Dealers who equip crop-spraying contractors want a six-rotor drone in the 30 L class that can also spread fertiliser and seed. The first version ships with a granule hopper and spreader. A liquid tank will take the hopper's place later, so the spray nozzles stay on the aircraft, fed by 8 mm hose. We expect 2,000 a year, and it should cost us no more than about $4,000 to build, battery included.

It has to carry 30 L or 30 kg of grains from 0.5 to 5 mm, and put out urea at up to 40 L a minute, which is 0.5 kg/s. Empty, with its battery, it mustn't weigh more than 40 kg, because two people lift it off the trailer. The dealers already stock one battery: 14 cells, 51.8 V, 28 Ah, 8.5 kg, 238 x 133 mm in plan and 280 mm high without plug and handle, which drops in from above onto a blade socket. On 80% of that charge it must hover for five minutes fully loaded, and full thrust must be at least 1.5 times the loaded weight. For transport it folds by hand, without tools, to fit a trailer bed of 2.0 x 1.5 m. It gets landed badly, so allow for 3 g at full load, all on one side of the gear. It works in fertiliser dust and spray, and gets hosed down in the evening.

We have moulding, die-casting, CNC, sheet-metal, tube, welding, finishing and electronics shops in-house or nearby, and regular suppliers for composites, forgings, rubber, rotomoulding, extrusions, motors and standard hardware.

**Design reasoning**

**Lifting 70 kg on one pack**

The limits add up to 70 kg at take-off: 687 N, or 114 N a rotor. The battery is given, so the five-minute hover sets the rotor size. 80% of 28 Ah in five minutes is 269 A.

I choose blades that reach 358 mm from the shaft. At 110 N a rotor, the ideal induced power is 110^1.5 / √(2 x 1.225 x 0.403) = 1.16 kW. With blade losses I estimate 4.3 N m at 3,580 rpm, 1.61 kW at the shaft. Six of these at 80% efficiency draw about 235 A. At the full 70 kg that grows to about 250 A, which gives 5.4 minutes. A 600 mm propeller would need about 300 A and fail.

Full thrust is estimated at 190 N a rotor at 4,700 rpm, for 7.4 N m. The motor is a direct-drive outrunner with an 84 x 20 mm stator, rated at 5.4 N m and 10 N m peak, so hover lies inside its continuous rating. Its shaft runs in two 6901 bearings. A geared motor would be smaller, but adds six gearboxes to keep clean in dust.

**Six arms that pass each other**

Open, the aircraft measures about 2.55 m each way, so the side arms and the end arms must all fold. The closest rotors stand 885 mm apart, which leaves 169 mm between blade tips.

The front arms fold back and the rear arms forward, along the same flanks. At one height they would collide. I set the front tubes at 657 mm above the ground and the rear ones at 713, so the 32 mm tubes pass with 24 mm between them. The rear spray forks would hang in the front arms' way, so they swivel up half a turn about their tubes, held by a ball detent at both ends.

The nose and tail arms could fold sideways, but at 685 mm the nose arm would be only 28 mm below a folded rear tube, less than a tube's diameter. They hang down instead. Pivot height less arm, mount and lamp cap is 655 - 523 - 34 - 24 = 74 mm above the ground.

Each joint turns on an 8 mm pin. A captive M8 screw with a knob and a 10° cone pulls the knuckle onto a stop, and six turns free it. A quick latch is faster, but wear would leave it loose. The cone takes up wear.

The arm tubes are 32 x 2 mm. The longest carries 190 N x 644 mm = 122 N m where it leaves its sleeve; over a section modulus of 1,331 mm³ that is 92 MPa. The tip rises about 11 mm. A 25 x 2 tube would rise about 25 mm. Carbon would save some 0.9 kg over the six tubes, but the mass limit doesn't need that and the cost aim speaks against it. I take drawn 7075-T6, sawn, drilled, bonded and riveted.

**Aluminium through a plastic body**

The body needs two wells, cable ducts, bosses and ribs. Folded sheet would take dozens of joints; at 2,000 a year one moulding in PA6-GF30 makes sense. The hopper's well lies in the middle and the battery's behind it. Taking the load about 60 mm ahead of centre and the battery 140 mm behind, these two put the balance roughly 10 mm forward when full and 34 mm aft when empty.

Nylon creeps under bolts. A rear arm brings 190 N x 756 mm = 144 N m to the body's side, and over bolt rows 34 mm apart that is 4.2 kN. So two 14 mm aluminium spars join each left and right bracket, pass through the walls and butt on the castings. Opposite arms then balance each other through metal. The end brackets reach through the wall with spigots onto a backing plate. Screwed plates close the side beams into boxes.

Hinge brackets, knuckles, motor mounts, bases and bells are A380 die castings, machined at seats, threads and faces. Flat metal parts needed six or more times per aircraft, such as the controller lids, are blanked from strip; singles, such as the gate, are laser-cut. Canopy and rear cover are PC-ABS. The blades are PA6-GF30, moulded in two hands.

**Grain down the middle**

The hopper is rotomoulded HDPE, which gives a closed shape with a narrow throat from a cheap tool. At 0.5 kg/s, vanes of 135 mm radius turning at 1,000 rpm need 0.5 x 104.7 x 0.135² = 0.95 N m. The 140 W motor gives 0.37 N m at 3,600 rpm, hence a 3:1 toothed belt. A motor on the disc's axis would also stand under the 60 mm throat with its own 40 mm, so I put it in a box in front. A slotted gate meters the flow, and a slow stirrer behind a slip clutch keeps grains moving.

The legs are 25 x 1.5 mm tubes in 6061-T6, splayed 12°. With 3 g on one side's two legs and the balance 10 mm forward, the front leg takes 2,060 x 178 / 294 = 1,250 N. A cross brace shares the sideways part with the opposite leg, which leaves about 105 MPa at the loaded leg's socket and puts 137 MPa on the other's, against a yield of about 240. Without the brace it would be 242 MPa.

**Leads, assembly and service**

AWG4 leads run from the battery socket to a nose board and a tail board, and each feeds three arms through AWG10 leads inside the tubes. Slack for the folds lies in the body. The four forks take 8 mm hose and stay dry with this hopper.

The landing gear is built first, then the frame goes on, the electronics go in, and the spars slide in from the side before the side brackets close their holes. Arms, covers, hopper, spreader and propellers follow, and the battery comes last. Two thumb screws hold the hopper, and the battery blocks them from backing out. The spreader has two more. Its lead is tied to brace and leg, so those ties must be opened to take it away.

**What is settled and what isn't**

- Payload: 30 kg is what the rotors are sized for. The hopper's volume is an estimated 35 L, to be measured.
- Empty mass: estimated at 34.5 to 38 kg against 40; to be weighed.
- Battery fit: the 251 x 143 mm well takes its 238 x 133, but ledges and guides are drawn for a 224 mm waist below its shoulders. Waist and plug must be checked on the dealers' pack.
- Hover: 5.4 minutes at 70 kg by calculation; to be flown.
- Thrust: 1,140 N is 1.66 times 70 kg, above 1.5 by calculation; the blades' thrust is to be tested.
- Folded size: met. Within 1.76 x 1.31 m, against a bed of 2.0 x 1.5, even if the side arms' blades stick straight out, and by hand.
- Grain size: the gaps above and below the gate stay under 0.5 mm; passage of 5 mm grains is to be tested.
- Spreading rate: at 1,000 rpm the disc needs 0.95 N m and the stirrer up to 0.13 more, against 1.1 rated, which is tight. Belt loss and air drag have still to be added; if the sum then passes 1.1, it needs a stronger motor. At 1,200 the disc alone would need 1.14 N m. Flow through the gate is to be tested.
- 3 g landing: missed at the skids. The front foam sleeve's middle lies 160 mm beyond the tee, so its 1,150 N put 1,150 x 160 / 537 = 343 MPa on the 20 x 2.5 mm tube, over the yield. The skids must be stronger, or the sleeves sit under the legs. Sideways, the legs hold by calculation as long as the brace does; bending passed up from the skids must be added. Skids and moulded joints are to be tested.
- Dust and hosing: gaskets, potted controllers and drained bays are there; to be tested.
- Cost: not costed; every part, battery included, has to be priced against the $4,000.

The weak spots are my own trade-offs. Nylon blades are cheap, but bending and fatigue at their roots need a spin test. It must run beyond 4,700 rpm before release, and blades that fail it must give way to dearer carbon-fibre ones, since a thrown blade can injure someone. The stirrer's plastic gear teeth carry 43 N when its clutch slips, which needs an endurance test. The spreader can draw 3.75 A through a 4 A fuse. That is too near its rating, so the fuse and the M8 socket, also rated 4 A, must both be sized up. The pack's fuse is the only one in the motors' supply, so a shorted arm lead takes down the aircraft. That need is missed: before release each arm's lead needs its own fuse that blows before the pack cuts out. The fuse must carry 250 / 6 = 42 A in the loaded hover and 7.4 N m x 492 rad/s / 0.8 / 51.8 V = 88 A at full thrust. Its rating has to be worked out from the currents and times at which the pack cuts out, which the pack's maker must give, and the nose and tail boards have to be laid out afresh with three fuses each. A fully loaded landing with one rotor dead and its opposite idling has to be tested too, as the other four give only 4 x 190 = 760 N against 687. The model still has the nylon blades, the overloaded skids and the 4 A spreader fuse and socket, and lacks the arm fuses.

design.py (build123d, millimetres) builds the pieces and their assembly, and ends with product, the parts list, where each made piece names the folder of its shop programs. Its other words: bodies: what moves as one, the first standing still; joins: how the copies of a body hold; joints: a tree, each at 0 in the pose drawn; stops: copies that meet at the end of a range; loops: pins that close a linkage; couples: gears, screws, belts and cables; followers: pushed along until they touch; order: each copy with the way it comes from, and how far; show: about six seconds of the product at work; along: threaded on before the wire is fixed; bends: pressed aside as the other moves; limbs: a latch, tab or flap that bends as part of its piece; carries: the load of its use; yearly: how many are made in a year; spec: the ratings, loads, sizes and flows of such a product; drives: what moves each axis; tools: tool points with their payload; balances: it walks, flies, swims or balances; harnesses: wires and cables with their ends, holds and runs, cut to length. Part 1 of 5:

FILE: design.py
"""30 L agricultural hexacopter with its granule hopper and spreader fitted. The nose points to +y."""

import math
from collections import defaultdict, namedtuple
from functools import cache

from build123d import *


# ---------------------------------------------------------------- sizes
SIDES = (1, -1)
UP, DOWN, RIGHT, LEFT, FORE, AFT = (Vector(v) for v in ((0, 0, 1), (0, 0, -1), (1, 0, 0), (-1, 0, 0), (0, 1, 0), (0, -1, 0)))
DRAFT, FINE_DRAFT, SHUT_OFF = 1, 0.6, 3.5  # the last on edges where a mould's halves shut on each other
CORNER_R, ROOT_R = 1.5, 0.8  # inside corners of mouldings: between walls, and at the roots of ribs
CLEAR = {3: 3.4, 3.5: 3.9, 4: 4.5, 5: 5.5}  # clearance holes by screw size
COARSE = {3: 0.5, 4: 0.7, 5: 0.8, 6: 1, 8: 1.25}  # metric pitches
TAPPER, PILOT = 3.5, 2.8  # thread-forming screws and their holes
SMALL_TAPPER, SMALL_PILOT = 2.9, 2.3
BOARD_T = 1.6
NYLON_PRESS = 0.05  # interference of steel in a nylon seat
RIVET_NUT_HOLE, RIVET_NUT_HEAD, RIVET_NUT_THREAD = 7, 0.6, (4.3, 9.8)  # M5 with a reduced head, as set

# Body frame
BELLY, KNEE, BROW, CREST = 624, 655, 716, 780  # heights at which the outline changes
DECK, REAR_DECK = 690, 744
RAMP_Y, RAMP = 250, 0.53  # the rim climbs from here to the nose
STEP_Y = -183  # the rim has stepped up to the rear deck
STEP_FOOT = STEP_Y + (REAR_DECK - DECK) * math.tan(math.radians(SHUT_OFF))
FRONT_SIDE, REAR_SIDE, END_WALL = 170, 160, 375
FRAME_WALL, FRAME_FLOOR, FRAME_RIB = 4.2, 3.5, 3
FLOOR = BELLY + FRAME_FLOOR
FLANK = [(FRONT_SIDE, 252), (FRONT_SIDE, -54), (REAR_SIDE, -156)]  # the slant is long because each side beam carries 145 N m at full thrust
FRAME_PLAN = {  # right half, nose to tail
    BELLY: [(40, END_WALL), (122, 348), *FLANK, (REAR_SIDE, -255), (62, -290), (50, -335)],
    KNEE: [(40, END_WALL), (124, 354), *FLANK, (REAR_SIDE, -299), (62, -346), (54, -END_WALL)],
    BROW: [(40, END_WALL), (129, 367), *FLANK, (REAR_SIDE, -300), (62, -348), (56, -END_WALL)],
    CREST: [(3, 406), (131, 372), *FLANK, (REAR_SIDE, -301), (62, -350), (58, -END_WALL)],
}
WELL_HALF, WELL_WALL, WELL_R = 125.5, 3.2, 6
WELLS = [(-65, 186), (-212.5, -69)]  # hopper, battery
LEDGE_Y, GUIDE_X, GUIDE_PLAY = (-95, -165), 90, 0.3  # ribs that carry and guide the battery
HOPPER_GUIDE_X, HOPPER_GUIDE_Y, HOPPER_GUIDE_TOP, HOPPER_PLAY = 78, (-5, 135), 687, 0.2  # ribs that locate the hopper
STAY_X, STAY_Z, STAY_SLOT = 55, 636, 10.6  # two thumb screws hold the hopper down, and the battery keeps them in
DRAIN_D, DRAINS = 3, [(0, 322), (100, 305), (100, 215), (140, -40), (142, -104), (100, -235), (28.5, -312), (0, -320)]  # one in each bay of the floor
GUSSET_X, GUSSET_Y, GUSSET_TOP = 22.5, 246, 728  # ribs behind the hinge seats
WEB_Z = 652  # webs in the side beams at both ends of the slant; the leads pass over them
BULKHEAD_Y, BULKHEAD_TOP = (287.5, -306.5), 678  # these take the end arms' moment out to the sides
LOUVRES, LOUVRE_X, LOUVRE_PITCH, LOUVRE = 4, 62, 11, [(9, -4), (2, -4), (-10, 26), (-3, 26)]
PORT_D, WINDOW_D = 25, 24  # cable ways in the frame and in the hinges
CAP_T, CAP_PLAY, CAP_LAP, CAP_BOSS, CAP_HEAD = 2, 0.15, 1.4, 6.4, 5.5
CAP_INNER_SCREWS, CAP_OUTER_SCREWS = (170, 100, 35, -25, -85, -142), (178, 92, 40, -20, -75, -122)
TRAY_Z, TRAY_T, TRAY_SCREWS = 730, 2, [(108, 274), (36, 342)]
TRAY_PLAN = [(70, 353), (130, 338), (143, 250), (143, 206), (104, 206), (98, 232)]
TIE_X, TIE_POST = 58, (40, -320, 732)  # where the arms' leads are held
Panel = namedtuple("Panel", "at size holes inlet turn")  # a power board; the battery's leads are bolted to a terminal at its inlet
NOSE_BOARD = Panel((0, 238, 652), (170, 92), [(78, 39), (78, -39), (0, -22), (0, 39)], (-60, -28), 270)  # lies between the front spars
TAIL_BOARD = Panel((0, -269, 652), (170, 70), [(78, 28), (78, -8), (0, -10)], (32, 8), 0)
INLET_PITCH, INLET_HOLE, INLET_H, RING_LUG_T = 18, 6.8, 10, 1.5
SOCKET_Y, SOCKET_Z, SOCKET_EAR, SOCKET_HALF, SOCKET_DEPTH = -224, 735, 60, 50, 14
SOCKET_MOUNT, GROMMET_LIP = (7, 4.4, 2), 1.5  # hole, bore and panel of the grommets on which the socket floats
RADAR_PORT, SPREADER_PORT, CAMERA_PORT, RADIO_PORT = (140, -124), (140, 82), (0, 345), (0, 297)  # in the belly

# Covers
COVER_WALL, GASKET = 2.5, 1.5
RIM = DECK + GASKET
CANOPY_PLAN = [(0, 407), (131, 373), (190, 252), (190, 128), (124, 187), (0, 187)]
CANOPY_RIDGE, CANOPY_FALL = [(440, 763), (290, 813), (150, 827)], (129, -25, -20)
CANOPY_CORNER, CANOPY_HIP, CANOPY_SHOULDER, CANOPY_HEEL = (129, 370, 758), (171, RAMP_Y, RIM), (122, 249, 797), (171, 145, RIM)
GASKET_PLAN = [(9, 401), (130, 369.6), (FRONT_SIDE, 252), (FRONT_SIDE, 146), (124, 187)]
CANOPY_SCREWS, CLINCH_HOLE = [(134, 215), (121, 330)], 4.2
SCOOP = [(124, 199), (152, 204), (128, 238)]
WING_Z, SKIRT_Z, RAIL_Z, TAIL_Z, WING_ROOT = 748, 737, 765, 783, -179.5
WING_PLAN = [(181, WING_ROOT), (229, -218), (229, -304), (162, -304), (65, -353), (61, -379)]  # its root ends square behind the skirt
RAIL_PLAN, RAIL_LEAN = [(158, -71), (158, -298), (56, -348)], 4
RECESS_PLAN, BAY_PLAN = [(122, 0), (122, -272), (56, -301)], [(122, 0), (122, -204), (117, -209)]
TAIL_FOOT, TAIL_TOP = [(59, -294), (59, -366), (48, -376)], [(54, -303), (54, -354), (46, -360)]
WING_SCREWS = [(10, 10), (14, -44)]  # on the rear bracket
TAIL_LAMP, TAIL_LAMP_SCREW = (52, 20), 36
TAIL_FACE = Plane((0, -368, 765), x_dir=RIGHT, z_dir=(0, -36, 16))

# Folding arms; an arm's own x runs outward from abreast of its pivot, and it folds toward its -y
TUBE_D, TUBE_WALL = 32, 2
BUNG = (10.4, TUBE_D - 2 * TUBE_WALL, 12)  # grips the leads in the tube; drawn as squeezed, with its slit shut
PIVOT_OFF, PIVOT_D, LOCK_OFF = 30, 8, 8
BUTT, LUG = 14, 13  # stop face behind the pivot, lug edge before it
SLEEVE_D, SLEEVE_FROM, SLEEVE_TO, SLEEVE_BORE, TUBE_FROM, ROOT_RIVET = 42, 12, 90, 29, 15, 72
CHEEK_IN, CHEEK_OUT, CHEEK_STOCK, FORK_GAP, BRACKET_HALF, BRACKET_WALL = 15.2, 21.2, 0.8, 22.3, 30, 4
CHEEK = [(-BUTT, 21), (12, 19.5), (29, 7), (31, 0), (30, -19), (10, -37), (3, -41), (-5, -41), (-11, -35), (-BUTT, -20)]
BUSH_OD, BUSH_LENGTH, BUSH_FLANGE = 10, 7.5, 15
LOCK_M, LOCK_GUIDE, LOCK_STUB, LOCK_TURNS, LOCK_TIP_Z, LOCK_COLLAR_Z = 8, 10, 6, 6, 14.4, 27
LOCK_TAPER, LOCK_DRAW = 10, 0.2  # the cone's seat lies outboard of the screw, so the cone wedges the knuckle onto its stop
LOCK_SEAT_D, LOCK_SEAT_FLANGE = 12, (14, 1.5)
BARREL_M, BARREL_PITCH, BARREL_D, BARREL_FLATS, BARREL_TOP, LOCK_RING = 14, 1, 18, 16, 40.5, (15.5, 1.5)
KNOB_D, KNOB_GAP, LOCK_TOP = 24, 1.5, 47.5  # the gap lets the cone, and nothing else, end the screw's travel
LOCK_BOSS, MAST_BOSS, BOSS_TOP = 20, 17, 32.3  # these give the threads of lock and mast their length
SPOT_D, SPOT_W, SPOT_AT = 63, 2, 22.5  # milled thrust faces inside the lugs
BOLT_Z, BOLT_EDGE, BOLT_SEAT, BOLT_POCKET = 17, (17, 15), 7, 10
END_BACK, END_BOLTS = 21, [(y, 13 * s) for y in (22, -21) for s in SIDES]
END_CHEEK = [(-END_BACK, 30), (-12, 29.8), (9, 21), (LUG, 16), (LUG, -38), (2, -51), (-END_BACK, -51.5)]
END_STOP = -43.5  # a bar between the lugs, on which the hanging arm stops
SPIGOT_D, BACKING, BACKING_T = 9, (-29, 30, -19, 19), 3  # an end bracket reaches through the wall and is bolted to a plate behind it
Corner = namedtuple("Corner", "wall y z way reach sweep length fold fore aft lip")
FRONT = Corner(wall=FRONT_SIDE, y=216, z=657, way=1, reach=55, sweep=19, length=722, fold=109, fore=36, aft=-78, lip=56)
REAR = Corner(wall=REAR_SIDE, y=-256.5, z=713, way=-1, reach=44, sweep=14, length=734, fold=100, fore=42, aft=-74, lip=65)
SPAR_D, SPAR_THREAD = 14, 15
END_Z, END_LENGTH, END_FOLD = 685, 523, 90
MAST_AT, MAST_M, MAST_H = (28, 1), 8, 80

# Propulsion; the origin lies on the tube's axis under the motor
CLAMP_D, CLAMP_FROM, CLAMP_TO, TUBE_TO, TIP_RIVET = 40, -46, 34, 8, -4
CLAMP_LEAD = 1  # clears the round at the root of the lamp cap's spigot
CLAMP_SCREWS, EAR_Z, EAR_HALF, SLIT = (-38, -16, 6), -23.5, 7, 3
CASE_FROM, CASE_HALF, CASE_UNDER, CASE_FLOOR, CASE_TOP, CASE_WALL = -76, 26, 17, 20, 35, 4
CASE_WINDOW, FIN_Z = (9, 27, -7.2, 7.2), (22, 26, 30)
MOTOR_SCREWS, MOTOR_SEAT = [(18 * a, 25.5 * b) for a in SIDES for b in SIDES], 18
LID_SCREWS, CASE_LID_T, CASE_LID_FROM = [(-70, 18 * s) for s in SIDES], 2, -45
PHASE_X, PHASE_Z, PHASE_PITCH = -64, 27.5, 7.5  # the controller's three sockets, under the terminal cover
BASE_Z, BASE_D, BASE_T, BASE_HUB, BASE_TOP = CASE_TOP + CASE_LID_T, 88, 6, 32, 63.5
VENT_R, VENT_D = 30, 17
MOTOR_BEARING, BEARING_SEAT, BEARING_Z = (12, 24, 6), 23.99, (40.5, 56)  # 6901 in an M7 seat
PRELOAD_SPRING, BLADE_SPRING = (12.8, 15.6, 0.2, 0.9), (8.4, 18, 0.18, 0.8)  # wave washers: bore, outside, sheet, fitted height
BELL_NOSE = BEARING_Z[1] + MOTOR_BEARING[2] + PRELOAD_SPRING[3]
STATOR_D, STATOR_Z, STATOR_H, SLOTS, POLES = 84, 46, 20, 36, 40
BELL_D, BELL_SPIGOT, BELL_UNDER, BELL_SEAT, BELL_TOP, BELL_WALL, BELL_VENTS = 95, 90.5, 66.5, 68.5, 74, 2.5, 12
SHAFT_D, SHAFT_FROM, SHAFT_HEAD = 12, 38, (16, 2)
HUB_HALF, HUB_DECK, HUB_TOP, HUB_BLOCK, HUB_PLATE_T = 12, 85, 94, 16, 3
HUB_SCREWS = [(10 * a, 6.5 * b) for a in SIDES for b in SIDES]
BLADE_PIVOT, ROOT_HALF, ROOT_T, ROOT_LENGTH, SHIM_T, BLADE_SWING = 33, 11, 7.2, 24, 0.5, 112
BLADE_PIN, BLADE_PIN_LENGTH = 8, 15  # a hollow dowel in hub and plate takes the blade's 2.1 kN in double shear; its bolt only clamps it
BLADE_PIN_Z = HUB_TOP + HUB_PLATE_T - BLADE_PIN_LENGTH
BLADE_ROWS = [  # from the pivot: station, leading edge, trailing edge, angle, thickness, rise
    (ROOT_LENGTH - 2, 10.7, -10.7, 0, 6.4, 0), (50, 11, -24, 13, 5.4, 3), (85, 12, -41, 22, 4.7, 6), (165, 12, -31, 16, 4.2, 5), (245, 12, -21, 13, 3.2, 4), (325, 12, -11, 10, 2, 5)]
BLADE_LAND, BLADE_CAMBER = 1.1, 0.055  # camber and angles give 110 N at 3580 rpm and 190 N at 4700

# Spray forks; they stay dry, for the liquid tank with its pumps and hoses is off while the hopper is fitted
FORK_INBOARD, STEM_OFF, STEM_D, STEM_WALL, STEM_TOP, BAR_Z = 180, 35, 15, 1, -24, -223
FORK_YAW = (0, 3.5)  # of the front and the rear bars, from x
BAND_HALF, BAND_WALL, BAND_GAP, BAND_SCREWS = 15, 3.5, 0.5, [(10.5 * a, 23.5 * b) for a in SIDES for b in SIDES]
BAND_EDGE, BAND_NOTCH = 30, (4.5, 21)  # a notch parts each flange into two ears
SWIVEL_PIN, SWIVEL_PROUD, FORK_SWING = 3, 1.8, 180  # the rear forks swing up so that the arms can cross
FORK_BORE = TUBE_D + 0.2  # cap and saddle are screwed tight on each other, and never grip the tube
DETENT_X, DETENT_M, DETENT_LENGTH, DETENT_HOLE = 6, 8, 16, 3.5  # a hole in the tube takes a set screw in front and a ball plunger at the rear
DETENT_BALL, DETENT_STROKE, DETENT_GAP = 4.5, 1.5, 0.2
INLET_Z, INLET_D, INLET_BORE = -14, 8, 4  # takes 8 mm hose
NOZZLE_X, BAR_KNEE, BAR_END, BAR_DROP, BAR_HALF, BAR_WALL, SPOUT_Z, STEM_FOOT = 102, 88, 111, 15, 9, 2, -30, 18

# Landing gear
TRACK_HALF, SKID_Z, SKID_ENDS, LEG_Y, SPLAY, BRACE_Z = 299, 25, (431, -491), (126, -168), 12, 224
LEG_D, SKID_D, BRACE_D, GEAR_WALL, SKID_WALL, TEE_WALL, TEE_PLAY = 25, 20, 18, 1.5, 2.5, 4, 0.1
FOAM_D, FOAM_LENGTH, FOAM_END = 50, 215, 10
LEG_RUN = (BELLY - SKID_Z) / math.cos(math.radians(SPLAY))
BRACE_RUN = (BRACE_Z - SKID_Z) / math.cos(math.radians(SPLAY))
HIP_X, BRACE_X = (TRACK_HALF - run * math.sin(math.radians(SPLAY)) for run in (LEG_RUN, BRACE_RUN))
LEG_FROM, LEG_LENGTH, BRACE_LENGTH = 15, 588, 472
SOCKET_LENGTH, HIP_BOLT, FOOT_BOLT, BRACE_BOLT, SKID_BOLT = 66, 45, 42, 48, 26
SKID_TEE, BRACE_TEE = (37, 62), (29, 67)  # half the run, length of the branch
LEG_PAD, HIP_PAD, THIN_PAD = 17, 16, 14.5  # bolt faces from the tube's axis
HIP_PLAN, HIP_T, HIP_BOLTS = [(-43, 15), (-31, 34), (-10, 34), (24, 17)], 4, [(138, 0), (149, 24), (149, -24)]
LEVEL = Plane.XY.rotated((0, SPLAY, 0))  # the horizontal, seen from a leg
CLIP_W, CLIP_WALL, CLIP_MOUTH, CLIP_LEAD, CLIP_FOOT = 14, 7, 26, 25, 4
Clip = namedtuple("Clip", "wall y ring root screws")  # from the frame's side and the belly
HIGH_CLIP = Clip(FRONT_SIDE, LEG_Y[0], (96, REAR.z - BELLY), (36, 58), (10, 27))
LOW_CLIP = Clip(REAR_SIDE, LEG_Y[1], (105, FRONT.z - BELLY), (18, 44), (10, 56))

# Hopper and lid
HOPPER_WALL, HOPPER_R, HOPPER_BLEND, SHOULDER_Z, NECK_TOP, HOPPER_FLOOR = 3, 9, 2, 887, 933, 294
HOPPER_PLAN = [(122, 185), (183, 131), (183, -40), (155, -67)]
HOPPER_FRONT = [(166, DECK), (200, 734), (200, 839), (148, SHOULDER_Z)]
HOPPER_SIDE = [(200, 680), (200, 810), (116, 900), (-21, 900), (-80, 840), (-80, 680)]
FUNNEL = [(HOPPER_FLOOR, 88, -36, 95), (343, 120, -56, 108), (612, 121, -60, 179), (720, 122, -62, 180)]  # height, half width, rear, front
FUNNEL_R = 22
FUNNEL_FACE = Plane((0, FUNNEL[1][3], FUNNEL[1][0]), x_dir=LEFT, z_dir=(0, FUNNEL[2][0] - FUNNEL[1][0], FUNNEL[1][3] - FUNNEL[2][3]))
FLUTE, FLUTE_DEPTH = [(12, 70), (34, 105), (34, 262)], 7
SENSOR_UP, SENSOR_D, SENSOR_RIVET = 17, 62, 25
NECK_HALF, NECK_REAR, NECK_FRONT, NECK_R, NECK_LIP = 141, -28, 122, 16, 10
NECK_SLOT, NECK_SLOT_DEPTH = (44, 81, 895, 903), 1.5
SPREADER_Y, THROAT_D, THROAT_BORE, THROAT_Z, THUMB_Z = 31, 72, 60, 255, 267
THROAT_RIBS, THUMB_PAD, THUMB_SPACER = 6, 41.6, (5.3, 8, 35)  # ribs centre the throat, and the thumb screws clamp the hood's socket to it
LID_Z, LID_TOP, LID_GAP = 921, 939, 3
SEAL_T, SEAL_FOOT, SEAL_ROOT, SEAL_TIP, SEAL_BITE = 1.5, -2.5, (1.5, 3.5), (6.5, 8), 0.8  # a lip that leans in over the neck, and shuts with about 10 N
HINGE_X, HINGE_OUT, HINGE_PIN, HINGE_EYE, HINGE_RIVETS, LEAF_T, LEAF_FOOT, LID_OPEN = 100, 12, 3, 4.5, 13, 3, -7, 105
LUG_HALF, HINGE_HALF = 3.2, 8
FITTING_Z, LATCH_Z, LATCH_HALF, CATCH_Z, CATCH_HALF, CATCH_BITE = 906, 915, 33, 918, 8, 1.7

# Spreader; the origin lies on the floor under its axis
GUARD_D, GUARD_T, DISC_D, DISC_Z, DISC_T, VANES, VANE_R, VANE_H, DISC_HUB_TOP = 338, 2, 298, 140, 3, 6, 135, 14, 165
GEARBOX_Z, GEARBOX_TOP, GEARBOX_R, GEARBOX_WALL, PLATE_T = 175, 209, 83, 3, 3
PLATE_TOP = GEARBOX_TOP + PLATE_T
BOX_HALF, BOX_FROM, BOX_TO, BOX_TOP, BOX_WALL = 55, 107, 156, 284, 2
BELL_EARS = [(85 * s * math.cos(math.radians(a)), 85 * math.sin(math.radians(a))) for a in (25, -55) for s in SIDES]
BOX_EARS = [(59 * s, 131) for s in SIDES]
HOOD_ROWS = [(80, PLATE_TOP), (73, 240), (61, 256), (60, 285)]
LANE = [(70, -84), (27, -33), (27, 33), (52, 62)]  # the gears' room between the two chutes
DISC_BEARING, DISC_BEARING_Z, DISC_SHAFT, DRIVE_PIN_Z = (8, 16, 5), (168, 173), 8, 163  # 688
DISC_SLOT_Z = DRIVE_PIN_Z - 1.5
DISC_SHAFT_ENDS, JOURNAL, JOURNAL_Z, DRIVE_FLAT = (122, 206), 6, 196.5, 3
PULLEY_Z, PULLEY_W, BELT_W, BELT_PITCH, PULLEY_TEETH = 179, 11, 9, 3, (14, 42)
MODULE, PINION, WHEEL, BACKLASH = 1, 17, 47, 0.15
STIR_FACE = 7.2  # when the clutch slips, the second stage passes 43 N and the first 15
CLUSTER_Y, CLUSTER_Z, CLUSTER_PIN = -MODULE * (PINION + WHEEL) / 2, 191.5, 6
STIR_HUB, STIR_FLATS, STIR_Z, STIR_T, STIR_W, STIR_FLAT, STIR_ARM, STIR_BEND = 12, 8, 219, 2, 24, 36, 24, 50  # the largest grain passes under it
CLUTCH_T, CLUTCH_SPRING = 2, (10.2, 20, 0.5, 0.8)  # 220 N on two faces slip at 1 N m; the spring's bore, outside, sheet and fitted height
CLUTCH_TOP = STIR_Z + STIR_T + CLUTCH_T
GATE_Z, GATE_T, GATE_R, GATE_SWING = 207.3, 1.5, 79, 24  # 0.2 under the orifice plate, which is less than the finest grain
PORT_R, PORT_ANGLE, PORT_MIDDLES = (42, 75), 21, (-12, 36, 168, 216)  # open or shut, the gate's ports stay over the chutes
DRIVE_AT, DRIVE_D, DRIVE_H, DRIVE_SCREW_R, BELT_TAKE_UP, HATCH_D = (-28, 131.3), 40, 56, 15, 3, 36
SERVO_AT, SERVO_EARS, SERVO_EAR_Z, CRANK, CRANK_SWING, CRANK_PIN = (12, 131), (-2.5, 47), 220, 35, 80, 4
SPLINE_END, CRANK_SEAT = -9, -10.5  # below the servo's case
SPREADER_BOARD, SPREADER_BOARD_AT = (58, 40), (22.2, 131, 242.5)
LEAD_PORT, SENSOR_PORT = (120, 268), (-44, 118)  # in the box's side and top

# Battery, sensors and radio
PACK_HALF, PACK_WAIST, PACK_Y, PACK_Z, PACK_TOP = 119, 112, (-206, -73), 520, 800
PACK_SCREWS, PACK_GROOVES = [(111, -81), (111, -183)], (757, 764, 771)
BLADES_X, BLADES_H = [7.5 * (k - 5.5) for k in range(12)], 14  # five contacts for each pole, and two for data between them
SOCKET_TOP, PLUG_GAP, PLUG_REAR, SKIRT_HALF, SKIRT_TOP = 754, 0.5, -233, 61, 766
PACK_LATCH_HALF, PACK_LATCH_T, PACK_LATCH_ROOT, PACK_HOOK_Z, PACK_HOOK_BITE, PACK_LATCH_OPEN = 20, 1.3, 776, 751.5, 1.2, 4
RADAR_SCREWS = [(28 * a, 18 * b) for a in SIDES for b in SIDES]
CAMERA_Y, CAMERA_SCREW = 358, 14
POD, POD_H, POD_WALL, CUP_X, CUP_Y, CUP_D, CUP_H = (-88, 88, 245, 308), 14, 2, 45, 276, 36, 40
POD_SCREWS = [(76, 258), (76, 296)]
CONTROLLER_AT, MODULE_AT = (0, 282), (-66, 275)  # on the avionics tray
NOSE_RADAR_AT = (82, 331, FLOOR)  # looks through one flat wall, beside and below the nose's motor and propeller


# ---------------------------------------------------------------- sketches and features
def tan(degrees):
    return math.tan(math.radians(degrees))


def polar(r, degrees, about=(0, 0)):
    return about[0] + r * math.cos(math.radians(degrees)), about[1] + r * math.sin(math.radians(degrees))


def oblong(x0, x1, y0, y1):
    return [(x0, y0), (x1, y0), (x1, y1), (x0, y1)]


def both_sides(half):
    """The whole outline, or all the places, from those on the right."""
    return [*half, *((-x, y) for x, y in reversed(half) if x)]


def inset(points, by):
    """The outline with each side moved inward."""
    corners = [Vector(p) for p in points]
    sides = list(zip(corners, corners[1:] + corners[:1]))
    hand = math.copysign(1, sum(a.cross(b).Z for a, b in sides))
    inward = [UP.cross(b - a).normalized() * hand for a, b in sides]
    moved = [p + (m + n) * (by / (1 + m.dot(n))) for p, m, n in zip(corners, inward[-1:] + inward, inward)]
    return [(p.X, p.Y) for p in moved]


def sketch(points, on=Plane.XY, at=0, r=0):
    """A closed outline, at a distance from a plane, with its corners rounded."""
    face = Face(Wire.make_polygon(points))
    if r > 0:
        face = face.fillet_2d(r, face.vertices())
    return on.offset(at) * face


def slab(points, z0, z1, r=0, on=Plane.XY, mode=Mode.ADD):
    """A straight extrusion."""
    add(Solid.extrude(sketch(points, on, z0, r), on.z_dir * (z1 - z0)), mode=mode)


def block(x0, x1, y0, y1, z0, z1, r=0, mode=Mode.ADD):
    slab(oblong(x0, x1, y0, y1), z0, z1, r, mode=mode)


def ruled(outlines):
    """A straight loft, with true planes for those of its sides that are flat."""
    sides = Solid.make_loft([outline.outer_wire() for outline in outlines], ruled=True).faces()
    plane = lambda side: Face(Wire.make_polygon([edge @ 0 for edge in side.outer_wire().order_edges()]))
    return Solid(Shell([plane(side) if side.geom_type != GeomType.PLANE and side.is_planar else side for side in sides]))


def drafted(points, z0, z1, r=0, on=Plane.XY, draft=DRAFT, mode=Mode.ADD, planes=False):
    """An extrusion that narrows from z0 to z1; with planes, its flat sides are true planes, on which fillets come out as cylinders."""
    ends = sketch(points, on, z0, r), sketch(inset(points, abs(z1 - z0) * tan(draft)), on, z1, r)
    add(ruled(ends) if planes else Solid.make_loft([end.outer_wire() for end in ends], ruled=True), mode=mode)


def parted(points, half, on=Plane.XY, draft=DRAFT, mode=Mode.ADD):
    """An extrusion that narrows to both sides of its parting plane."""
    narrow = inset(points, half * tan(draft))
    add(Solid.make_loft([sketch(p, on, z).outer_wire() for p, z in ((narrow, -half), (points, 0), (narrow, half))], ruled=True), mode=mode)


def peg(at, along, d, length, draft=0):
    """A round solid, d across where it starts, that narrows by its draft."""
    plane = Plane(Vector(at), z_dir=along)
    return Solid.make_cone(d / 2, d / 2 - length * tan(draft), length, plane) if draft else Solid.make_cylinder(d / 2, length, plane)


def boss(at, along, d, length, draft=0, mode=Mode.ADD):
    add(peg(at, along, d, length, draft), mode=mode)


def hole(at, along, d, depth, draft=0):
    add(peg(at, along, d, depth, draft), mode=Mode.SUBTRACT)


def drill_point(at, along, d):
    hole(at, along, d, 0.3 * d, 59)


def taper(foot, top):
    """A rib between two oblongs, each (x0, x1, y0, y1, z)."""
    return ruled(sketch(oblong(*end[:4]), at=end[4]) for end in (foot, top))


def cross_hole(at, along, d, half):
    hole(Vector(at) - along * half, along, d, 2 * half)


def turned(points, mode=Mode.ADD):
    """An outline of (radius, height), revolved about z."""
    add(Solid.revolve(sketch(points, Plane.XZ), 360, Axis.Z), mode=mode)


def inside_corners(part, least=40):
    """The edges at which two faces close on each other by more than an angle."""
    met, corners = {}, ShapeList()
    for face in part.faces():
        for edge in face.edges():
            if (other := met.setdefault(edge, face)) is not face:
                mine, theirs = (side.normal_at(edge @ 0.5) for side in (face, other))
                if mine.get_angle(theirs) > least and theirs.cross(mine).dot(edge % 0.5) > 0:
                    corners.append(edge)
    return corners


def level(edges, *heights):
    """Those of the edges that lie flat at one of these heights."""
    return ShapeList(edge for edge in edges if any(all(abs((edge @ t).Z - z) < 0.01 for t in (0, 0.5, 1)) for z in heights))


def reaching(edges, *heights):
    """Those of the edges that have an end at one of these heights."""
    return ShapeList(edge for edge in edges if any(abs(end.Z - z) < 0.01 for end in edge.vertices() for z in heights))


def sector(r0, r1, a0, a1, z):
    """A piece of a ring, between two radii and two angles."""
    arcs = [Edge.make_three_point_arc(*((*polar(r, a), z) for a in (a0, (a0 + a1) / 2, a1))) for r in (r0, r1)]
    return Face(Wire([*arcs, *(Edge.make_line(arcs[0] @ t, arcs[1] @ t) for t in (0, 1))]))


def gear_sketch(teeth, z, turn=0):
    """Involute teeth of 20 degrees; the first points along the angle turn."""
    pitch = MODULE * teeth / 2
    base, root, tip = pitch * math.cos(math.radians(20)), pitch - 1.25 * MODULE, pitch + MODULE
    involute = lambda r: math.tan(math.acos(base / r)) - math.acos(base / r)
    half = lambda r: math.degrees((math.pi * MODULE - BACKLASH) / (4 * pitch) + involute(pitch) - involute(max(r, base)))
    radii, edges = (max(base, root), pitch, tip), []
    flank = lambda k, s, r: (*polar(r, turn + 360 * k / teeth + s * half(r)), z)
    for k in range(teeth):
        for s in SIDES:
            edges.append(Edge.make_three_point_arc(*(flank(k, s, r) for r in radii)))
            if base > root:
                edges.append(Edge.make_line(flank(k, s, root), flank(k, s, base)))
        edges += [Edge.make_line(flank(k, -1, tip), flank(k, 1, tip)), Edge.make_line(flank(k, 1, root), flank(k + 1, -1, root))]
    return Face(Wire(edges))


# ---------------------------------------------------------------- body
def wall_at(z):
    """The frame's outer wall thins upward by the draft of its inside."""
    return FRAME_WALL - (z - FLOOR) * tan(FINE_DRAFT)


def rim_line(lift=0):
    """The frame's upper edge from the side, nose to tail."""
    return [(y, z + lift) for y, z in ((470, DECK + (470 - RAMP_Y) * RAMP), (RAMP_Y, DECK), (STEP_FOOT, DECK), (STEP_Y, REAR_DECK), (-470, REAR_DECK))]


def on_bracket(corner, along, across):
    """A point of the arm, seen from its bracket."""
    return polar(across, corner.sweep + 90, polar(along, corner.sweep, (corner.reach, 0)))


def bracket_bolts(corner):
    return [(y, BOLT_Z * s) for y in (corner.fore - BOLT_EDGE[0], corner.aft + BOLT_EDGE[1]) for s in SIDES]


def port_y(corner):
    """Where an arm's leads pass the frame's side."""
    return corner.y - corner.way * (corner.reach - BUTT) * tan(corner.sweep)


def wall_pins():
    """The bolt holes and cable ways in the frame's outer wall, as solids."""
    holes = []
    for s in SIDES:
        for corner in (FRONT, REAR):
            holes += [((s * corner.wall, corner.y + corner.way * y, corner.z + z), LEFT * s, SPAR_D + 0.3 if y > 0 else CLEAR[5]) for y, z in bracket_bolts(corner)]
            holes.append(((s * corner.wall, port_y(corner), corner.z), LEFT * s, PORT_D))
        holes += [((s * clip.wall, clip.y, BELLY + z), LEFT * s, CLEAR[4]) for clip in (HIGH_CLIP, LOW_CLIP) for z in clip.screws]
        holes += [((x, s * END_WALL, END_Z + z), AFT * s, SPIGOT_D + 0.2) for z, x in END_BOLTS]
        holes.append(((0, s * END_WALL, END_Z), AFT * s, PORT_D))
    return [peg(at, way, d, FRAME_WALL + 0.5, DRAFT if d > 10 else 0) for at, way, d in holes]


def frame_hull(share=0.0, floor=0.0):
    """The frame's outline, a share of the wall further in."""
    lifts = {BELLY: floor, KNEE: floor / FRAME_FLOOR}
    heights = [z + lifts.get(z, 0) for z in FRAME_PLAN]
    return ruled(sketch(inset(both_sides(half), wall_at(z) * share), at=z) for z, half in zip(heights, FRAME_PLAN.values()))


def frame_room(share=1.0):
    """The inside of the frame, round its two wells; share is how much of each wall is left standing."""
    with BuildPart() as room:
        add(frame_hull(share, FRAME_FLOOR * share))
        for y0, y1 in WELLS:
            well(y0, y1, WELL_WALL * share)
    return room.part


def well(y0, y1, grown=0):
    flare = (DECK - BELLY + 1) * tan(FINE_DRAFT)
    drafted(inset(oblong(-WELL_HALF, WELL_HALF, y0, y1), -grown - flare), BELLY - 1, CREST + 1, WELL_R + grown, draft=FINE_DRAFT, mode=Mode.SUBTRACT, planes=True)


def frame_ribs():
    t, side = FRAME_RIB / 2, FRONT_SIDE - 2
    with BuildPart() as ribs:
        for s in SIDES:
            add(taper((s * (side - 76), s * side, GUSSET_Y - t - 0.3, GUSSET_Y + t + 0.3, FLOOR - 1), (s * (side - 10), s * side, GUSSET_Y - t + 0.4, GUSSET_Y + t - 0.4, DECK - 4)))
            for x, y in FLANK[1:]:
                with BuildPart():
                    drafted(oblong(s * (WELL_HALF + 2), s * x, y - t - 0.3, y + t + 0.3), FLOOR - 1, DECK - 4, draft=FINE_DRAFT, planes=True)
                    slab([(0, WEB_Z), (s * (x - 22), WEB_Z), (s * (x - 6), DECK), (0, DECK)], -y - 5, -y + 5, on=Plane.XZ, mode=Mode.SUBTRACT)
        for end, y in zip(SIDES, BULKHEAD_Y):
            drafted(oblong(-side, side, y - t - 0.3, y + t + 0.3), FLOOR - 1, BULKHEAD_TOP, draft=FINE_DRAFT, planes=True)
            with BuildPart():
                for x in (GUSSET_X, -GUSSET_X):
                    drafted(oblong(x - t - 0.7, x + t + 0.7, y - end * 2, end * 400), FLOOR - 1, GUSSET_TOP, draft=FINE_DRAFT, planes=True)
                slab([(y, BELLY), (y, BULKHEAD_TOP), (y + end * 4, BULKHEAD_TOP), (end * (END_WALL - 14), GUSSET_TOP), (end * 400, GUSSET_TOP), (end * 400, BELLY)], -50, 50, on=Plane.YZ, mode=Mode.INTERSECT)
        add(frame_hull(0.6, FRAME_FLOOR * 0.6), mode=Mode.INTERSECT)
    return ribs.part


def well_ribs():
    """Ledges that carry the battery, and guides that lead its plug onto the socket, each as its top and its foot."""
    t, ribs = FRAME_RIB / 2, []
    for s in SIDES:
        x, root = s * GUIDE_X, s * (WELL_HALF + 1.2)
        ribs += [((s * (PACK_WAIST + GUIDE_PLAY), root, y - t - 0.5, y + t + 0.5, DECK), (s * (WELL_HALF - 2), root, y - t + 0.2, y + t - 0.2, BELLY + 6)) for y in LEDGE_Y]
        for out, pack, wall, top in zip((-1, 1), PACK_Y, WELLS[1], (SKIRT_Z - 1, DECK)):
            ribs.append(((x - t - 0.5, x + t + 0.5, pack + out * GUIDE_PLAY, wall + out * 1.2, top), (x - t + 0.7, x + t - 0.7, wall - out, wall + out * 1.2, BELLY + 6)))
    return ribs


def hopper_guides():
    """Two ribs on each side of the hopper's well, each as its top and its foot."""
    (_, half, *ends), wide, slim, ribs = FUNNEL[-1], FRAME_RIB / 2 + 0.5, FRAME_RIB / 2 - 0.7, []
    for s in SIDES:
        x, root = s * HOPPER_GUIDE_X, s * (WELL_HALF + 1.2)
        ribs += [((s * (half + HOPPER_PLAY), root, y - wide, y + wide, HOPPER_GUIDE_TOP), (s * (WELL_HALF - 1), root, y - slim, y + slim, BELLY + 6)) for y in HOPPER_GUIDE_Y]
        for out, face, wall in zip((-1, 1), ends, WELLS[0]):
            ribs.append(((x - wide, x + wide, face + out * HOPPER_PLAY, wall + out * 1.2, HOPPER_GUIDE_TOP), (x - slim, x + slim, wall - out, wall + out * 1.2, BELLY + 6)))
    return ribs


def beam_cap_plan(s):
    """It laps onto both walls of its beam, and a nose covers the nook between the two wells."""
    inner, wall, rear, front = WELL_HALF + WELL_WALL - CAP_LAP, wall_at(DECK) - CAP_LAP, STEP_Y + 11, WELLS[0][1] + 4
    nook = (WELLS[0][0] + WELLS[1][1]) / 2
    plan = [(inner, rear), (inner, nook - 6), (inner - 4.5, nook), (inner, nook + 6), (inner, front), *((x - wall, y) for x, y in ((FRONT_SIDE, front), *FLANK[1:], (REAR_SIDE, rear)))]
    return [(s * x, y) for x, y in plan[::-s]]


def cap_screws(s):
    (x0, y0), (x1, y1) = FLANK[1:]
    flank, off = lambda y: min(x0, x0 + (x1 - x0) * (y - y0) / (y1 - y0)), CAP_BOSS / 2 - 0.4
    return [*((s * (WELL_HALF + WELL_WALL + off), y) for y in CAP_INNER_SCREWS), *((s * (flank(y) - wall_at(DECK) - off), y) for y in CAP_OUTER_SCREWS)]


def cap_rebate(s):
    return inset(beam_cap_plan(s), -CAP_PLAY)


def frame_shell():
    """Hull, wells and ribs; the corners between them are rounded as far up as the arms' loads run."""
    with BuildPart() as shell:
        add(frame_hull())
        slab([*rim_line(), (-470, 900), (470, 900)], -250, 250, on=Plane.YZ, mode=Mode.SUBTRACT)
        add(frame_room(), mode=Mode.SUBTRACT)
        for y0, y1 in WELLS:
            well(y0, y1)
        add(frame_ribs())
        walls = inside_corners(shell.part, 60).filter_by_position(Axis.Z, FLOOR + 1, BROW).filter_by(lambda edge: edge.length > 3 * FRAME_WALL)
        corners = walls + level(inside_corners(shell.part, 28), FLOOR)
        fillet([edge for edge in corners if edge.center().Y > BULKHEAD_Y[1] or abs(edge.center().X) < 2 * GUSSET_X], CORNER_R)  # the tail's cheeks carry no load
    return shell.part


def make_body_frame():
    towers = [((x, y, top), d) for places, top, d in ((TRAY_SCREWS, TRAY_Z, 15), ([TIE_POST[:2]], TIE_POST[2], 14)) for x, y in both_sides(places)]
    screws = [*(top for top, _ in towers[:-2]), *((s * SOCKET_EAR, SOCKET_Y, SOCKET_Z - GROMMET_LIP) for s in SIDES)]
    studs = [(x, panel.at[1] + y, panel.at[2]) for panel in (NOSE_BOARD, TAIL_BOARD) for x, y in both_sides(panel.holes)]
    cap_bosses = [(x, y, DECK - CAP_T) for s in SIDES for x, y in cap_screws(s)]
    floor_holes = [*((p, CLEAR[5]) for y in LEG_Y for p in both_sides([(x, y + v) for x, v in HIP_BOLTS])), *((p, CLEAR[3]) for p in both_sides([(CAMERA_SCREW, CAMERA_Y)])),
                   (RADAR_PORT, 8), (SPREADER_PORT, 8.2), (CAMERA_PORT, 12), *((p, DRAIN_D) for p in both_sides(DRAINS))]
    with BuildPart() as frame:
        add(frame_shell())
        with BuildPart(mode=Mode.SUBTRACT):  # louvres, blind to keep the spray out
            for s in SIDES:
                for k in range(LOUVRES):
                    slab([(s * (LOUVRE_X + k * LOUVRE_PITCH - x), KNEE + z) for x, z in LOUVRE], -END_WALL, 30 - END_WALL, on=Plane.XZ)
            add(frame_hull(0.3), mode=Mode.SUBTRACT)
        with BuildPart(mode=Mode.SUBTRACT):
            for s in SIDES:
                slab(cap_rebate(s), DECK - CAP_T, DECK)
                with Locations((s * STAY_X, 0)):
                    drafted(oblong(-STAY_SLOT / 2, STAY_SLOT / 2, WELLS[1][1] - 1, WELLS[0][0] + 1), STAY_Z + STAY_SLOT / 2, BELLY, draft=-DRAFT)
        steps = inside_corners(frame.part)
        add([*(taper(*ends) for ends in well_ribs() + hopper_guides()), *(peg((x, y, z - 7), DOWN, d, z - FLOOR - 6, -FINE_DRAFT) for (x, y, z), d in towers)])
        with Locations(*both_sides([(SOCKET_EAR, SOCKET_Y)])):  # the battery socket's towers lean on the well
            drafted(oblong(-6, 6, -6, WELLS[1][0] - SOCKET_Y - 2.4), SOCKET_Z - 7, FLOOR - 1, 1.5, draft=-FINE_DRAFT, planes=True)
        roots = inside_corners(frame.part) - steps
        fillet(roots.filter_by(lambda edge: edge.length > 10 * FRAME_RIB), ROOT_R)  # along the ribs and round the towers
        add([*(peg(top, DOWN, 7.5, 8, -DRAFT) for top in screws), *(peg(top, DOWN, CAP_BOSS, top[2] - FLOOR + 1, -FINE_DRAFT) for top in cap_bosses),
             *(peg(top, DOWN, 6, top[2] - FLOOR + 1, -FINE_DRAFT) for top in studs), *(peg((x, y, FLOOR - 1), UP, 8, 9, DRAFT) for x, y in both_sides(POD_SCREWS))])
        with Locations(*both_sides([(SOCKET_EAR, SOCKET_Y)])):
            drafted(oblong(-3.2, 3.2, -3.2, 7), SOCKET_Z - 12.5, BELLY - 1, 1, draft=-FINE_DRAFT, mode=Mode.SUBTRACT)
        add([peg((x, y, z - 11), DOWN, d - 5, z - BELLY - 10, -FINE_DRAFT) for (x, y, z), d in towers], mode=Mode.SUBTRACT)  # towers and bosses are cored from the belly
        add([peg((x, y, z - 12), DOWN, CAP_BOSS - 3, z - BELLY - 11, -FINE_DRAFT) for x, y, z in cap_bosses], mode=Mode.SUBTRACT)
        add([*(peg(top, DOWN, PILOT, 9) for top in screws), *(peg(top, DOWN, SMALL_PILOT, 9) for top in studs + cap_bosses),
             *(peg((x, y, BELLY), UP, PILOT, 9) for x, y in both_sides(POD_SCREWS)),
             *(peg((x, y, BELLY), UP, d, FRAME_FLOOR + 0.1) for (x, y), d in floor_holes), *wall_pins()], mode=Mode.SUBTRACT)
        drafted(oblong(-17, 17, RADIO_PORT[1] - 5, RADIO_PORT[1] + 5), BELLY, FLOOR + 0.1, 4, mode=Mode.SUBTRACT)
    return frame.part


def beam_cap(s):
    """Bedded in sealant and screwed to both walls, it shuts a side beam into a box that is tight and stiff in twist."""
    with BuildPart() as cap:
        slab(beam_cap_plan(s), 0, CAP_T, 1)
        with Locations(*((x, y, CAP_T) for x, y in cap_screws(s))):
            CounterSinkHole(3.1 / 2, CAP_HEAD / 2 + 0.1, counter_sink_angle=90)
    return cap.part


def make_beam_cap():
    return beam_cap(1)


def make_left_beam_cap():
    return beam_cap(-1)


def make_avionics_tray():
    with BuildPart() as tray:
        slab(both_sides(TRAY_PLAN), 0, TRAY_T, 4)
        with Locations(*both_sides(TRAY_SCREWS)):
            Hole(CLEAR[TAPPER] / 2)
        with Locations(*both_sides(CANOPY_SCREWS)):
            Hole(CLINCH_HOLE / 2)
        block(42, 92, 250, 322, 0, TRAY_T, 8, Mode.SUBTRACT)  # cable windows
        block(-80, -52, 310, 330, 0, TRAY_T, 8, Mode.SUBTRACT)
        with Locations(*both_sides([(TIE_X, TRAY_PLAN[-1][1] + 5)])):
            block(-4, 4, -1.5, 1.5, 0, TRAY_T, 1, Mode.SUBTRACT)
    return tray.part


def canopy_body(wall=0.0):
    """The canopy's outside, or what lies a wall inside it, running on below the rim."""
    with BuildPart() as body:
        fall = Vector(CANOPY_FALL)
        ridge = [Vector(0, y, z - wall * 1.05) - fall * 0.1 for y, z in CANOPY_RIDGE]
        feet = [Vector(p.X, p.Y, BELLY) for p in (ridge[-1], ridge[0])]
        extrude(Face(Wire([Edge.make_three_point_arc(*ridge), *Wire.make_polygon([ridge[-1], *feet, ridge[0]], close=False).edges()])), fall.length * 1.6, dir=fall.normalized())
        drafted(inset(both_sides(CANOPY_PLAN), wall - 0.1), RIM - 2, 850, draft=2.5, mode=Mode.INTERSECT)
        for third in (CANOPY_CORNER, CANOPY_HEEL):
            hip = Vector(CANOPY_HIP)
            out = (Vector(third) - hip).cross(Vector(CANOPY_SHOULDER) - hip)
            split(bisect_by=Plane(hip, z_dir=out * math.copysign(1, out.X)).offset(-wall), keep=Keep.BOTTOM)
        split(bisect_by=Plane.YZ)
        floor = TRAY_Z + TRAY_T + COVER_WALL - wall
        drafted(inset(SCOOP, -wall), floor, 850, 4 + wall, draft=-DRAFT, mode=Mode.SUBTRACT)
        mirror(about=Plane.YZ)
        for x, y in both_sides(CANOPY_SCREWS[1:]):
            hole((x, y, floor), UP, 8 + 2 * wall, 100, -DRAFT)
    return body.part


def under_canopy():
    """All below the canopy's rim, but for the two front screw wells that reach down to the tray."""
    with BuildPart() as room:
        slab([*rim_line(GASKET)[:3], (STEP_FOOT, BELLY), (470, BELLY)], -250, 250, on=Plane.YZ)
        for x, y in both_sides(CANOPY_SCREWS[1:]):
            hole((x, y, TRAY_Z), UP, 18, 30)
    return room.part


def make_canopy():
    with BuildPart() as canopy:
        add(canopy_body())
        add(canopy_body(COVER_WALL), mode=Mode.SUBTRACT)
        add(under_canopy(), mode=Mode.SUBTRACT)
        fillet(level(inside_corners(canopy.part), TRAY_Z + TRAY_T + COVER_WALL), ROOT_R)
        fillet(inside_corners(canopy.part), COVER_WALL / 2)
        for x, y in both_sides(CANOPY_SCREWS):
            hole((x, y, TRAY_Z), UP, CLEAR[3], 8)
    return canopy.part


def skirt_edge(z):
    """Where the rails' skirts end; the edge leans like the frame's step behind it."""
    return WING_ROOT + 0.3 + (SKIRT_Z - z) * tan(SHUT_OFF)


def rear_cover_body(wall=0.0):
    """The rear cover's outside, or what lies a wall inside it."""
    below = 1 if wall else 0
    ring = lambda half, by, z: sketch(inset(both_sides(half), by), at=z)
    with BuildPart() as body:
        loft([ring(RAIL_PLAN, wall - 2, RIM - below), ring(RAIL_PLAN, wall, WING_Z - 1 - wall), ring(RAIL_PLAN, wall + RAIL_LEAN, RAIL_Z - wall)], ruled=True)
        slab([(skirt_edge(BELLY) - below, BELLY), (skirt_edge(SKIRT_Z) - below, SKIRT_Z - below), (-400, SKIRT_Z - below), (-400, BELLY)], -250, 250, on=Plane.YZ, mode=Mode.SUBTRACT)
        loft([ring(WING_PLAN, wall, SKIRT_Z - below), ring(WING_PLAN, wall + 0.3, WING_Z - wall)], ruled=True)
        loft([ring(RECESS_PLAN, -wall, WING_Z - wall), ring(RECESS_PLAN, -wall - RAIL_LEAN, RAIL_Z + 1 - wall)], ruled=True, mode=Mode.SUBTRACT)
        loft([ring(BAY_PLAN, 1.5 - wall, RIM - 2), ring(BAY_PLAN, -wall, WING_Z - wall)], ruled=True, mode=Mode.SUBTRACT)
        add(ruled([ring(TAIL_FOOT, wall * 0.75, WING_Z - 1 - wall), ring(TAIL_TOP, wall * 0.75, TAIL_Z - wall)]))
    return body.part


def wing_screws():
    return both_sides([(REAR.wall + x, REAR.y - y) for x, y in WING_SCREWS])


def socket_plan(grown=0.0):
    return inset(oblong(-SOCKET_HALF, SOCKET_HALF, SOCKET_Y - SOCKET_DEPTH / 2, SOCKET_Y + SOCKET_DEPTH / 2), -grown)


def tail_window():
    return oblong(-TAIL_LAMP[0] / 2, TAIL_LAMP[0] / 2, -TAIL_LAMP[1] / 2, TAIL_LAMP[1] / 2)

def rear_cover_moulding():
    with BuildPart() as cover:
        add(rear_cover_body())
        add(rear_cover_body(COVER_WALL), mode=Mode.SUBTRACT)
        for x, y in wing_screws():
            boss((x, y, REAR.z + BRACKET_HALF), UP, 8, 3)
            cross_hole((x, y, WING_Z), UP, CLEAR[3], 6)
        for roof in ((TAIL_Z,), (RAIL_Z, WING_Z - 1), (WING_Z,)):
            fillet(reaching(inside_corners(cover.part), *(z - COVER_WALL for z in roof)), COVER_WALL / 2)
        fillet(Wire.combine(level(inside_corners(cover.part), WING_Z)).sort_by(SortBy.LENGTH)[-1].edges(), COVER_WALL / 2)  # the wings' root
        slab(socket_plan(GASKET), WING_Z - 3, WING_Z + 1, 2 + GASKET, mode=Mode.SUBTRACT)
        slab(tail_window(), -4, 1, 4, TAIL_FACE, Mode.SUBTRACT)
    return cover.part


def make_rear_cover():
    with BuildPart() as cover:
        add(rear_cover_moulding())
        for s in SIDES:
            cross_hole(TAIL_FACE.origin + RIGHT * s * TAIL_LAMP_SCREW, TAIL_FACE.z_dir, CLEAR[3], 4)
    return cover.part


def make_canopy_gasket():
    with BuildPart() as gasket:
        plan = both_sides(GASKET_PLAN)
        slab(plan, BELLY, 850)
        slab(inset(plan, 3), BELLY, 850, mode=Mode.SUBTRACT)
        slab([*rim_line()[:3], *reversed(rim_line(GASKET + 0.6)[:3])], -250, 250, on=Plane.YZ, mode=Mode.INTERSECT)
    return gasket.part


def make_rear_gasket():
    with BuildPart() as gasket:
        plan = both_sides([(REAR_SIDE, 0), (REAR_SIDE, -300), (62, -348.5), (56.5, -END_WALL)])
        slab(plan, REAR_DECK, REAR_DECK + GASKET + 0.6)
        slab(inset(plan, 3), BELLY, 850, mode=Mode.SUBTRACT)
        block(-250, 250, STEP_Y - 1, 10, BELLY, 850, mode=Mode.SUBTRACT)
    return gasket.part


def make_socket_gasket():
    with BuildPart() as gasket:
        slab(socket_plan(GASKET + 0.6), WING_Z - 3, WING_Z, 2 + GASKET + 0.6)
        slab(socket_plan(), WING_Z - 3, WING_Z, 2, mode=Mode.SUBTRACT)
    return gasket.part


def pod_body(wall=0.0):
    with BuildPart() as body:
        drafted(inset(oblong(*POD), wall), 0, wall - POD_H, 8 - wall, draft=3)
        for s in SIDES:
            boss((s * CUP_X, CUP_Y, -4), DOWN, CUP_D + 2 - 2 * wall, CUP_H - 4 - wall, 2)
        fillet(body.edges().group_by(Axis.Z)[0], 10 - wall)
        for x, y in both_sides(POD_SCREWS):
            hole((x, y, wall - POD_WALL), DOWN, 8 + 2 * wall, POD_H, -2)
    return body.part


def make_antenna_pod():
    with BuildPart() as pod:
        add(pod_body())
        add(pod_body(POD_WALL), mode=Mode.SUBTRACT)
        fillet(level(inside_corners(pod.part), -POD_H, POD_WALL - POD_H), POD_WALL / 2)
        fillet(inside_corners(pod.part), POD_WALL / 4)  # round the screws' heads
        for x, y in both_sides(POD_SCREWS):
            cross_hole((x, y, 0), UP, CLEAR[TAPPER], 3)
    return pod.part


def inlet_poles(panel):
    return [polar(-s * INLET_PITCH / 2, panel.turn, panel.inlet) for s in SIDES]


def power_board(panel):
    with BuildPart() as board:
        with BuildSketch():
            RectangleRounded(*panel.size, 3)
        extrude(amount=BOARD_T)
        with Locations(*both_sides(panel.holes)):
            Hole(3.2 / 2)
        with Locations(*inlet_poles(panel)):
            Hole(INLET_HOLE / 2)
    return board.part


def make_nose_board():
    return power_board(NOSE_BOARD)


def make_tail_board():
    return power_board(TAIL_BOARD)


# ---------------------------------------------------------------- folding joints
def bracket_top(x):
    """Half the height of a bracket, at x from the frame."""
    return BRACKET_HALF - x * tan(FINE_DRAFT)


def wedge_room(plan, x0, half0, x1, half1):
    """An outline of the bracket, extruded between faces that have draft along x."""
    with BuildPart() as room:
        slab(plan, -40, 40)
        slab([(x0, half0), (x1, half1), (x1, -half1), (x0, -half0)], -120, 120, on=Plane.XZ, mode=Mode.INTERSECT)
    return room.part


def lock_core(lock, s):
    return peg((*lock, s * BOSS_TOP), DOWN * s, BARREL_M - 1.6, BOSS_TOP - CHEEK_OUT, 2)


def thread_bosses(lock, *masts):
    """On a bracket's top and bottom; the lock's holes are cored."""
    for s in SIDES:
        for at, d in ((lock, LOCK_BOSS), *((at, MAST_BOSS) for at in masts)):
            boss((*at, s * BOSS_TOP), DOWN * s, d, 4, -10)
        add(lock_core(lock, s), mode=Mode.SUBTRACT)


def fork_room(plan, edge):
    """The gap between the lugs as cast, a little under size at their edge."""
    return wedge_room(plan, edge - 80, FORK_GAP - 0.25 - 80 * tan(FINE_DRAFT), edge + 40, FORK_GAP - 0.25 + 40 * tan(FINE_DRAFT))


def machine_lugs(point):
    """Thrust faces, pivot bore and lock thread; point turns a place on the arm into one on the bracket."""
    for s in SIDES:
        hole((*point(SPOT_AT, -PIVOT_OFF), s * FORK_GAP), DOWN * s, SPOT_D, SPOT_W)
    cross_hole((*point(0, -PIVOT_OFF), 0), UP, PIVOT_D, 40)
    cross_hole((*point(0, LOCK_OFF), 0), UP, BARREL_M, 40)


def butt_x(corner, y):
    """Where the stop face lies."""
    return corner.reach - BUTT / math.cos(math.radians(corner.sweep)) - y * tan(corner.sweep)


def bracket_heel(corner):
    return [on_bracket(corner, -BUTT, -50), (14, corner.aft + 0.3)]


def bracket_room(corner):
    """The hollow of a bracket, round the pockets of its bolts."""
    plan = [(-10, corner.fore + 0.5), (butt_x(corner, corner.fore), corner.fore - 0.7), *bracket_heel(corner), (-10, corner.aft - 0.6)]
    with BuildPart() as room:
        add(wedge_room(inset(plan, BRACKET_WALL), -1, BRACKET_HALF - 4.5, 80, BRACKET_HALF - 7))
        for y, z in bracket_bolts(corner):
            hole((-1, y, z), RIGHT, BOLT_POCKET + 5, 70, -DRAFT)
            drafted(oblong(y - 5, y + 5, z, z * 2), -1, 69, on=Plane.YZ, draft=-DRAFT, mode=Mode.SUBTRACT)
    return room.part


def corner_casting(corner):
    """A box, open toward the frame, whose top and bottom run on as two lugs."""
    point = lambda along, across: on_bracket(corner, along, across)
    cheek = corner.fore - BRACKET_WALL - 1
    plan = [(0, corner.fore), (corner.lip, corner.fore - 1), point(LUG, -34), point(4, -43), *bracket_heel(corner), (0, corner.aft)]
    with BuildPart() as casting:
        add(wedge_room(plan, 0, BRACKET_HALF, 100, bracket_top(100)))
        thread_bosses(point(0, LOCK_OFF), *([MAST_AT] if corner is FRONT else []))
        add(fork_room([(butt_x(corner, cheek), cheek), (100, cheek + 1), (100, -70), (butt_x(corner, -70), -70)], point(LUG, -34)[0]), mode=Mode.SUBTRACT)
        add(bracket_room(corner), mode=Mode.SUBTRACT)
        for y, z in bracket_bolts(corner):
            hole((BOLT_SEAT, y, z), RIGHT, BOLT_POCKET, 75, -DRAFT)
            hole((0, y, z), RIGHT, CLEAR[5], BOLT_SEAT, -DRAFT)
        x, y = point(-BUTT, 0)
        hole((x - 12, y, 0), RIGHT, WINDOW_D, 20, -2)
    return casting.part


def make_front_bracket():
    """Serves both sides, turned over; the lower mast thread drains the box."""
    with BuildPart() as bracket:
        add(corner_casting(FRONT))
        machine_lugs(lambda *p: on_bracket(FRONT, *p))
        cross_hole((*MAST_AT, 0), UP, MAST_M, 40)
    return bracket.part


def make_rear_bracket():
    with BuildPart() as bracket:
        add(corner_casting(REAR))
        machine_lugs(lambda *p: on_bracket(REAR, *p))
        for x, y in WING_SCREWS:
            cross_hole((x, y, 0), UP, 3, 40)
    return bracket.part


def cross_spar(half):
    """Both pass through the frame's walls and butt on the brackets, so that no nylon lies in the bolts' grip."""
    with BuildPart() as bar:
        boss(DOWN * half, UP, SPAR_D, 2 * half)
        for s in SIDES:
            hole(UP * s * half, DOWN * s, 5, SPAR_THREAD)
            hole(UP * s * half, DOWN * s, 5 - COARSE[5], SPAR_THREAD + 4 * COARSE[5])
    return bar.part


def make_front_spar():
    return cross_spar(FRONT_SIDE)


def make_rear_spar():
    return cross_spar(REAR_SIDE)


def spigot_length(y):
    return wall_at(END_Z + y) - 0.05


def end_casting():
    with BuildPart() as casting:
        add(wedge_room(END_CHEEK, -END_BACK, BRACKET_HALF, 100 - END_BACK, bracket_top(100)))
        thread_bosses((0, LOCK_OFF))
        toe, heel = (Vector(y + PIVOT_OFF, -PIVOT_OFF - x) for x, y in CHEEK[4:6])  # the cheek's edge when folded
        stop = heel + (toe - heel) * ((END_STOP - 0.3 - heel.Y) / (toe.Y - heel.Y))
        add(fork_room([(-BUTT, 60), (-BUTT, END_STOP), stop, toe, (40, toe.Y), (40, 60)], LUG), mode=Mode.SUBTRACT)
        hole((-END_BACK, 0, 0), RIGHT, PORT_D + 4, END_BACK - BUTT, -3)  # clears the grommet's lip
        for y, z in END_BOLTS:
            boss((-END_BACK, y, z), LEFT, SPIGOT_D, spigot_length(y), 2)
    return casting.part


def make_end_bracket():
    with BuildPart() as bracket:
        add(end_casting())
        machine_lugs(lambda *p: p)
        for y, z in END_BOLTS:
            hole((-BUTT, y, z), LEFT, 5, END_BACK - BUTT + FRAME_WALL)
    return bracket.part


def make_backing_plate():
    """Spreads the pull of an end bracket over the wall, out to the two ribs behind it."""
    with BuildPart() as plate:
        slab(oblong(*BACKING), 0, BACKING_T, 3)
        Hole((PORT_D + 4) / 2)
        with Locations(*END_BOLTS):
            Hole(CLEAR[5] / 2)
    return plate.part


def knuckle_casting():
    """Two cheeks on a sleeve, with stock on the cheeks' outsides, on the stop face and in the bore."""
    with BuildPart() as casting:
        slab([(-BUTT - 1, 0), *((x - 0.5, y) if x == -BUTT else (x, y) for x, y in CHEEK)], -30, 30)
        parted(oblong(-40, 60, -CHEEK_OUT - CHEEK_STOCK, CHEEK_OUT + CHEEK_STOCK), 45, Plane.XZ, mode=Mode.INTERSECT)
        parted(oblong(-40, 60, -CHEEK_IN, CHEEK_IN), 45, Plane.XZ, -DRAFT, Mode.SUBTRACT)
        boss((SLEEVE_FROM, 0, 0), RIGHT, SLEEVE_D, SLEEVE_TO - SLEEVE_FROM)
        parted(oblong(0, SLEEVE_FROM, -CHEEK_IN, CHEEK_IN), 45, Plane.XZ, -DRAFT, Mode.SUBTRACT)
        hole((SLEEVE_TO, 0, 0), LEFT, TUBE_D - 0.35, SLEEVE_TO - TUBE_FROM, FINE_DRAFT)
        hole((TUBE_FROM, 0, 0), LEFT, SLEEVE_BORE + 0.5, 8, 3)
    return casting.part


def make_knuckle():
    with BuildPart() as knuckle:
        add(knuckle_casting())
        block(-BUTT, 100, -50, 50, -CHEEK_OUT, CHEEK_OUT, mode=Mode.INTERSECT)
        hole((SLEEVE_TO, 0, 0), LEFT, TUBE_D + 0.1, SLEEVE_TO - TUBE_FROM)  # bond line 0.05
        hole((SLEEVE_TO, 0, 0), LEFT, TUBE_D + 1.1, 1, 45)
        cross_hole((0, -PIVOT_OFF, 0), UP, BUSH_OD, 30)
        cross_hole((LOCK_DRAW, LOCK_OFF, 0), UP, LOCK_SEAT_D, 30)
        for s in SIDES:
            hole((LOCK_DRAW, LOCK_OFF, s * CHEEK_OUT), DOWN * s, LOCK_SEAT_FLANGE[0] + 0.5, LOCK_SEAT_FLANGE[1])
        cross_hole((ROOT_RIVET, 0, 0), FORE, 4.1, 30)
    return knuckle.part


PIN_GRIP = BRACKET_HALF - 0.1  # head and clip lie just clear of the lugs
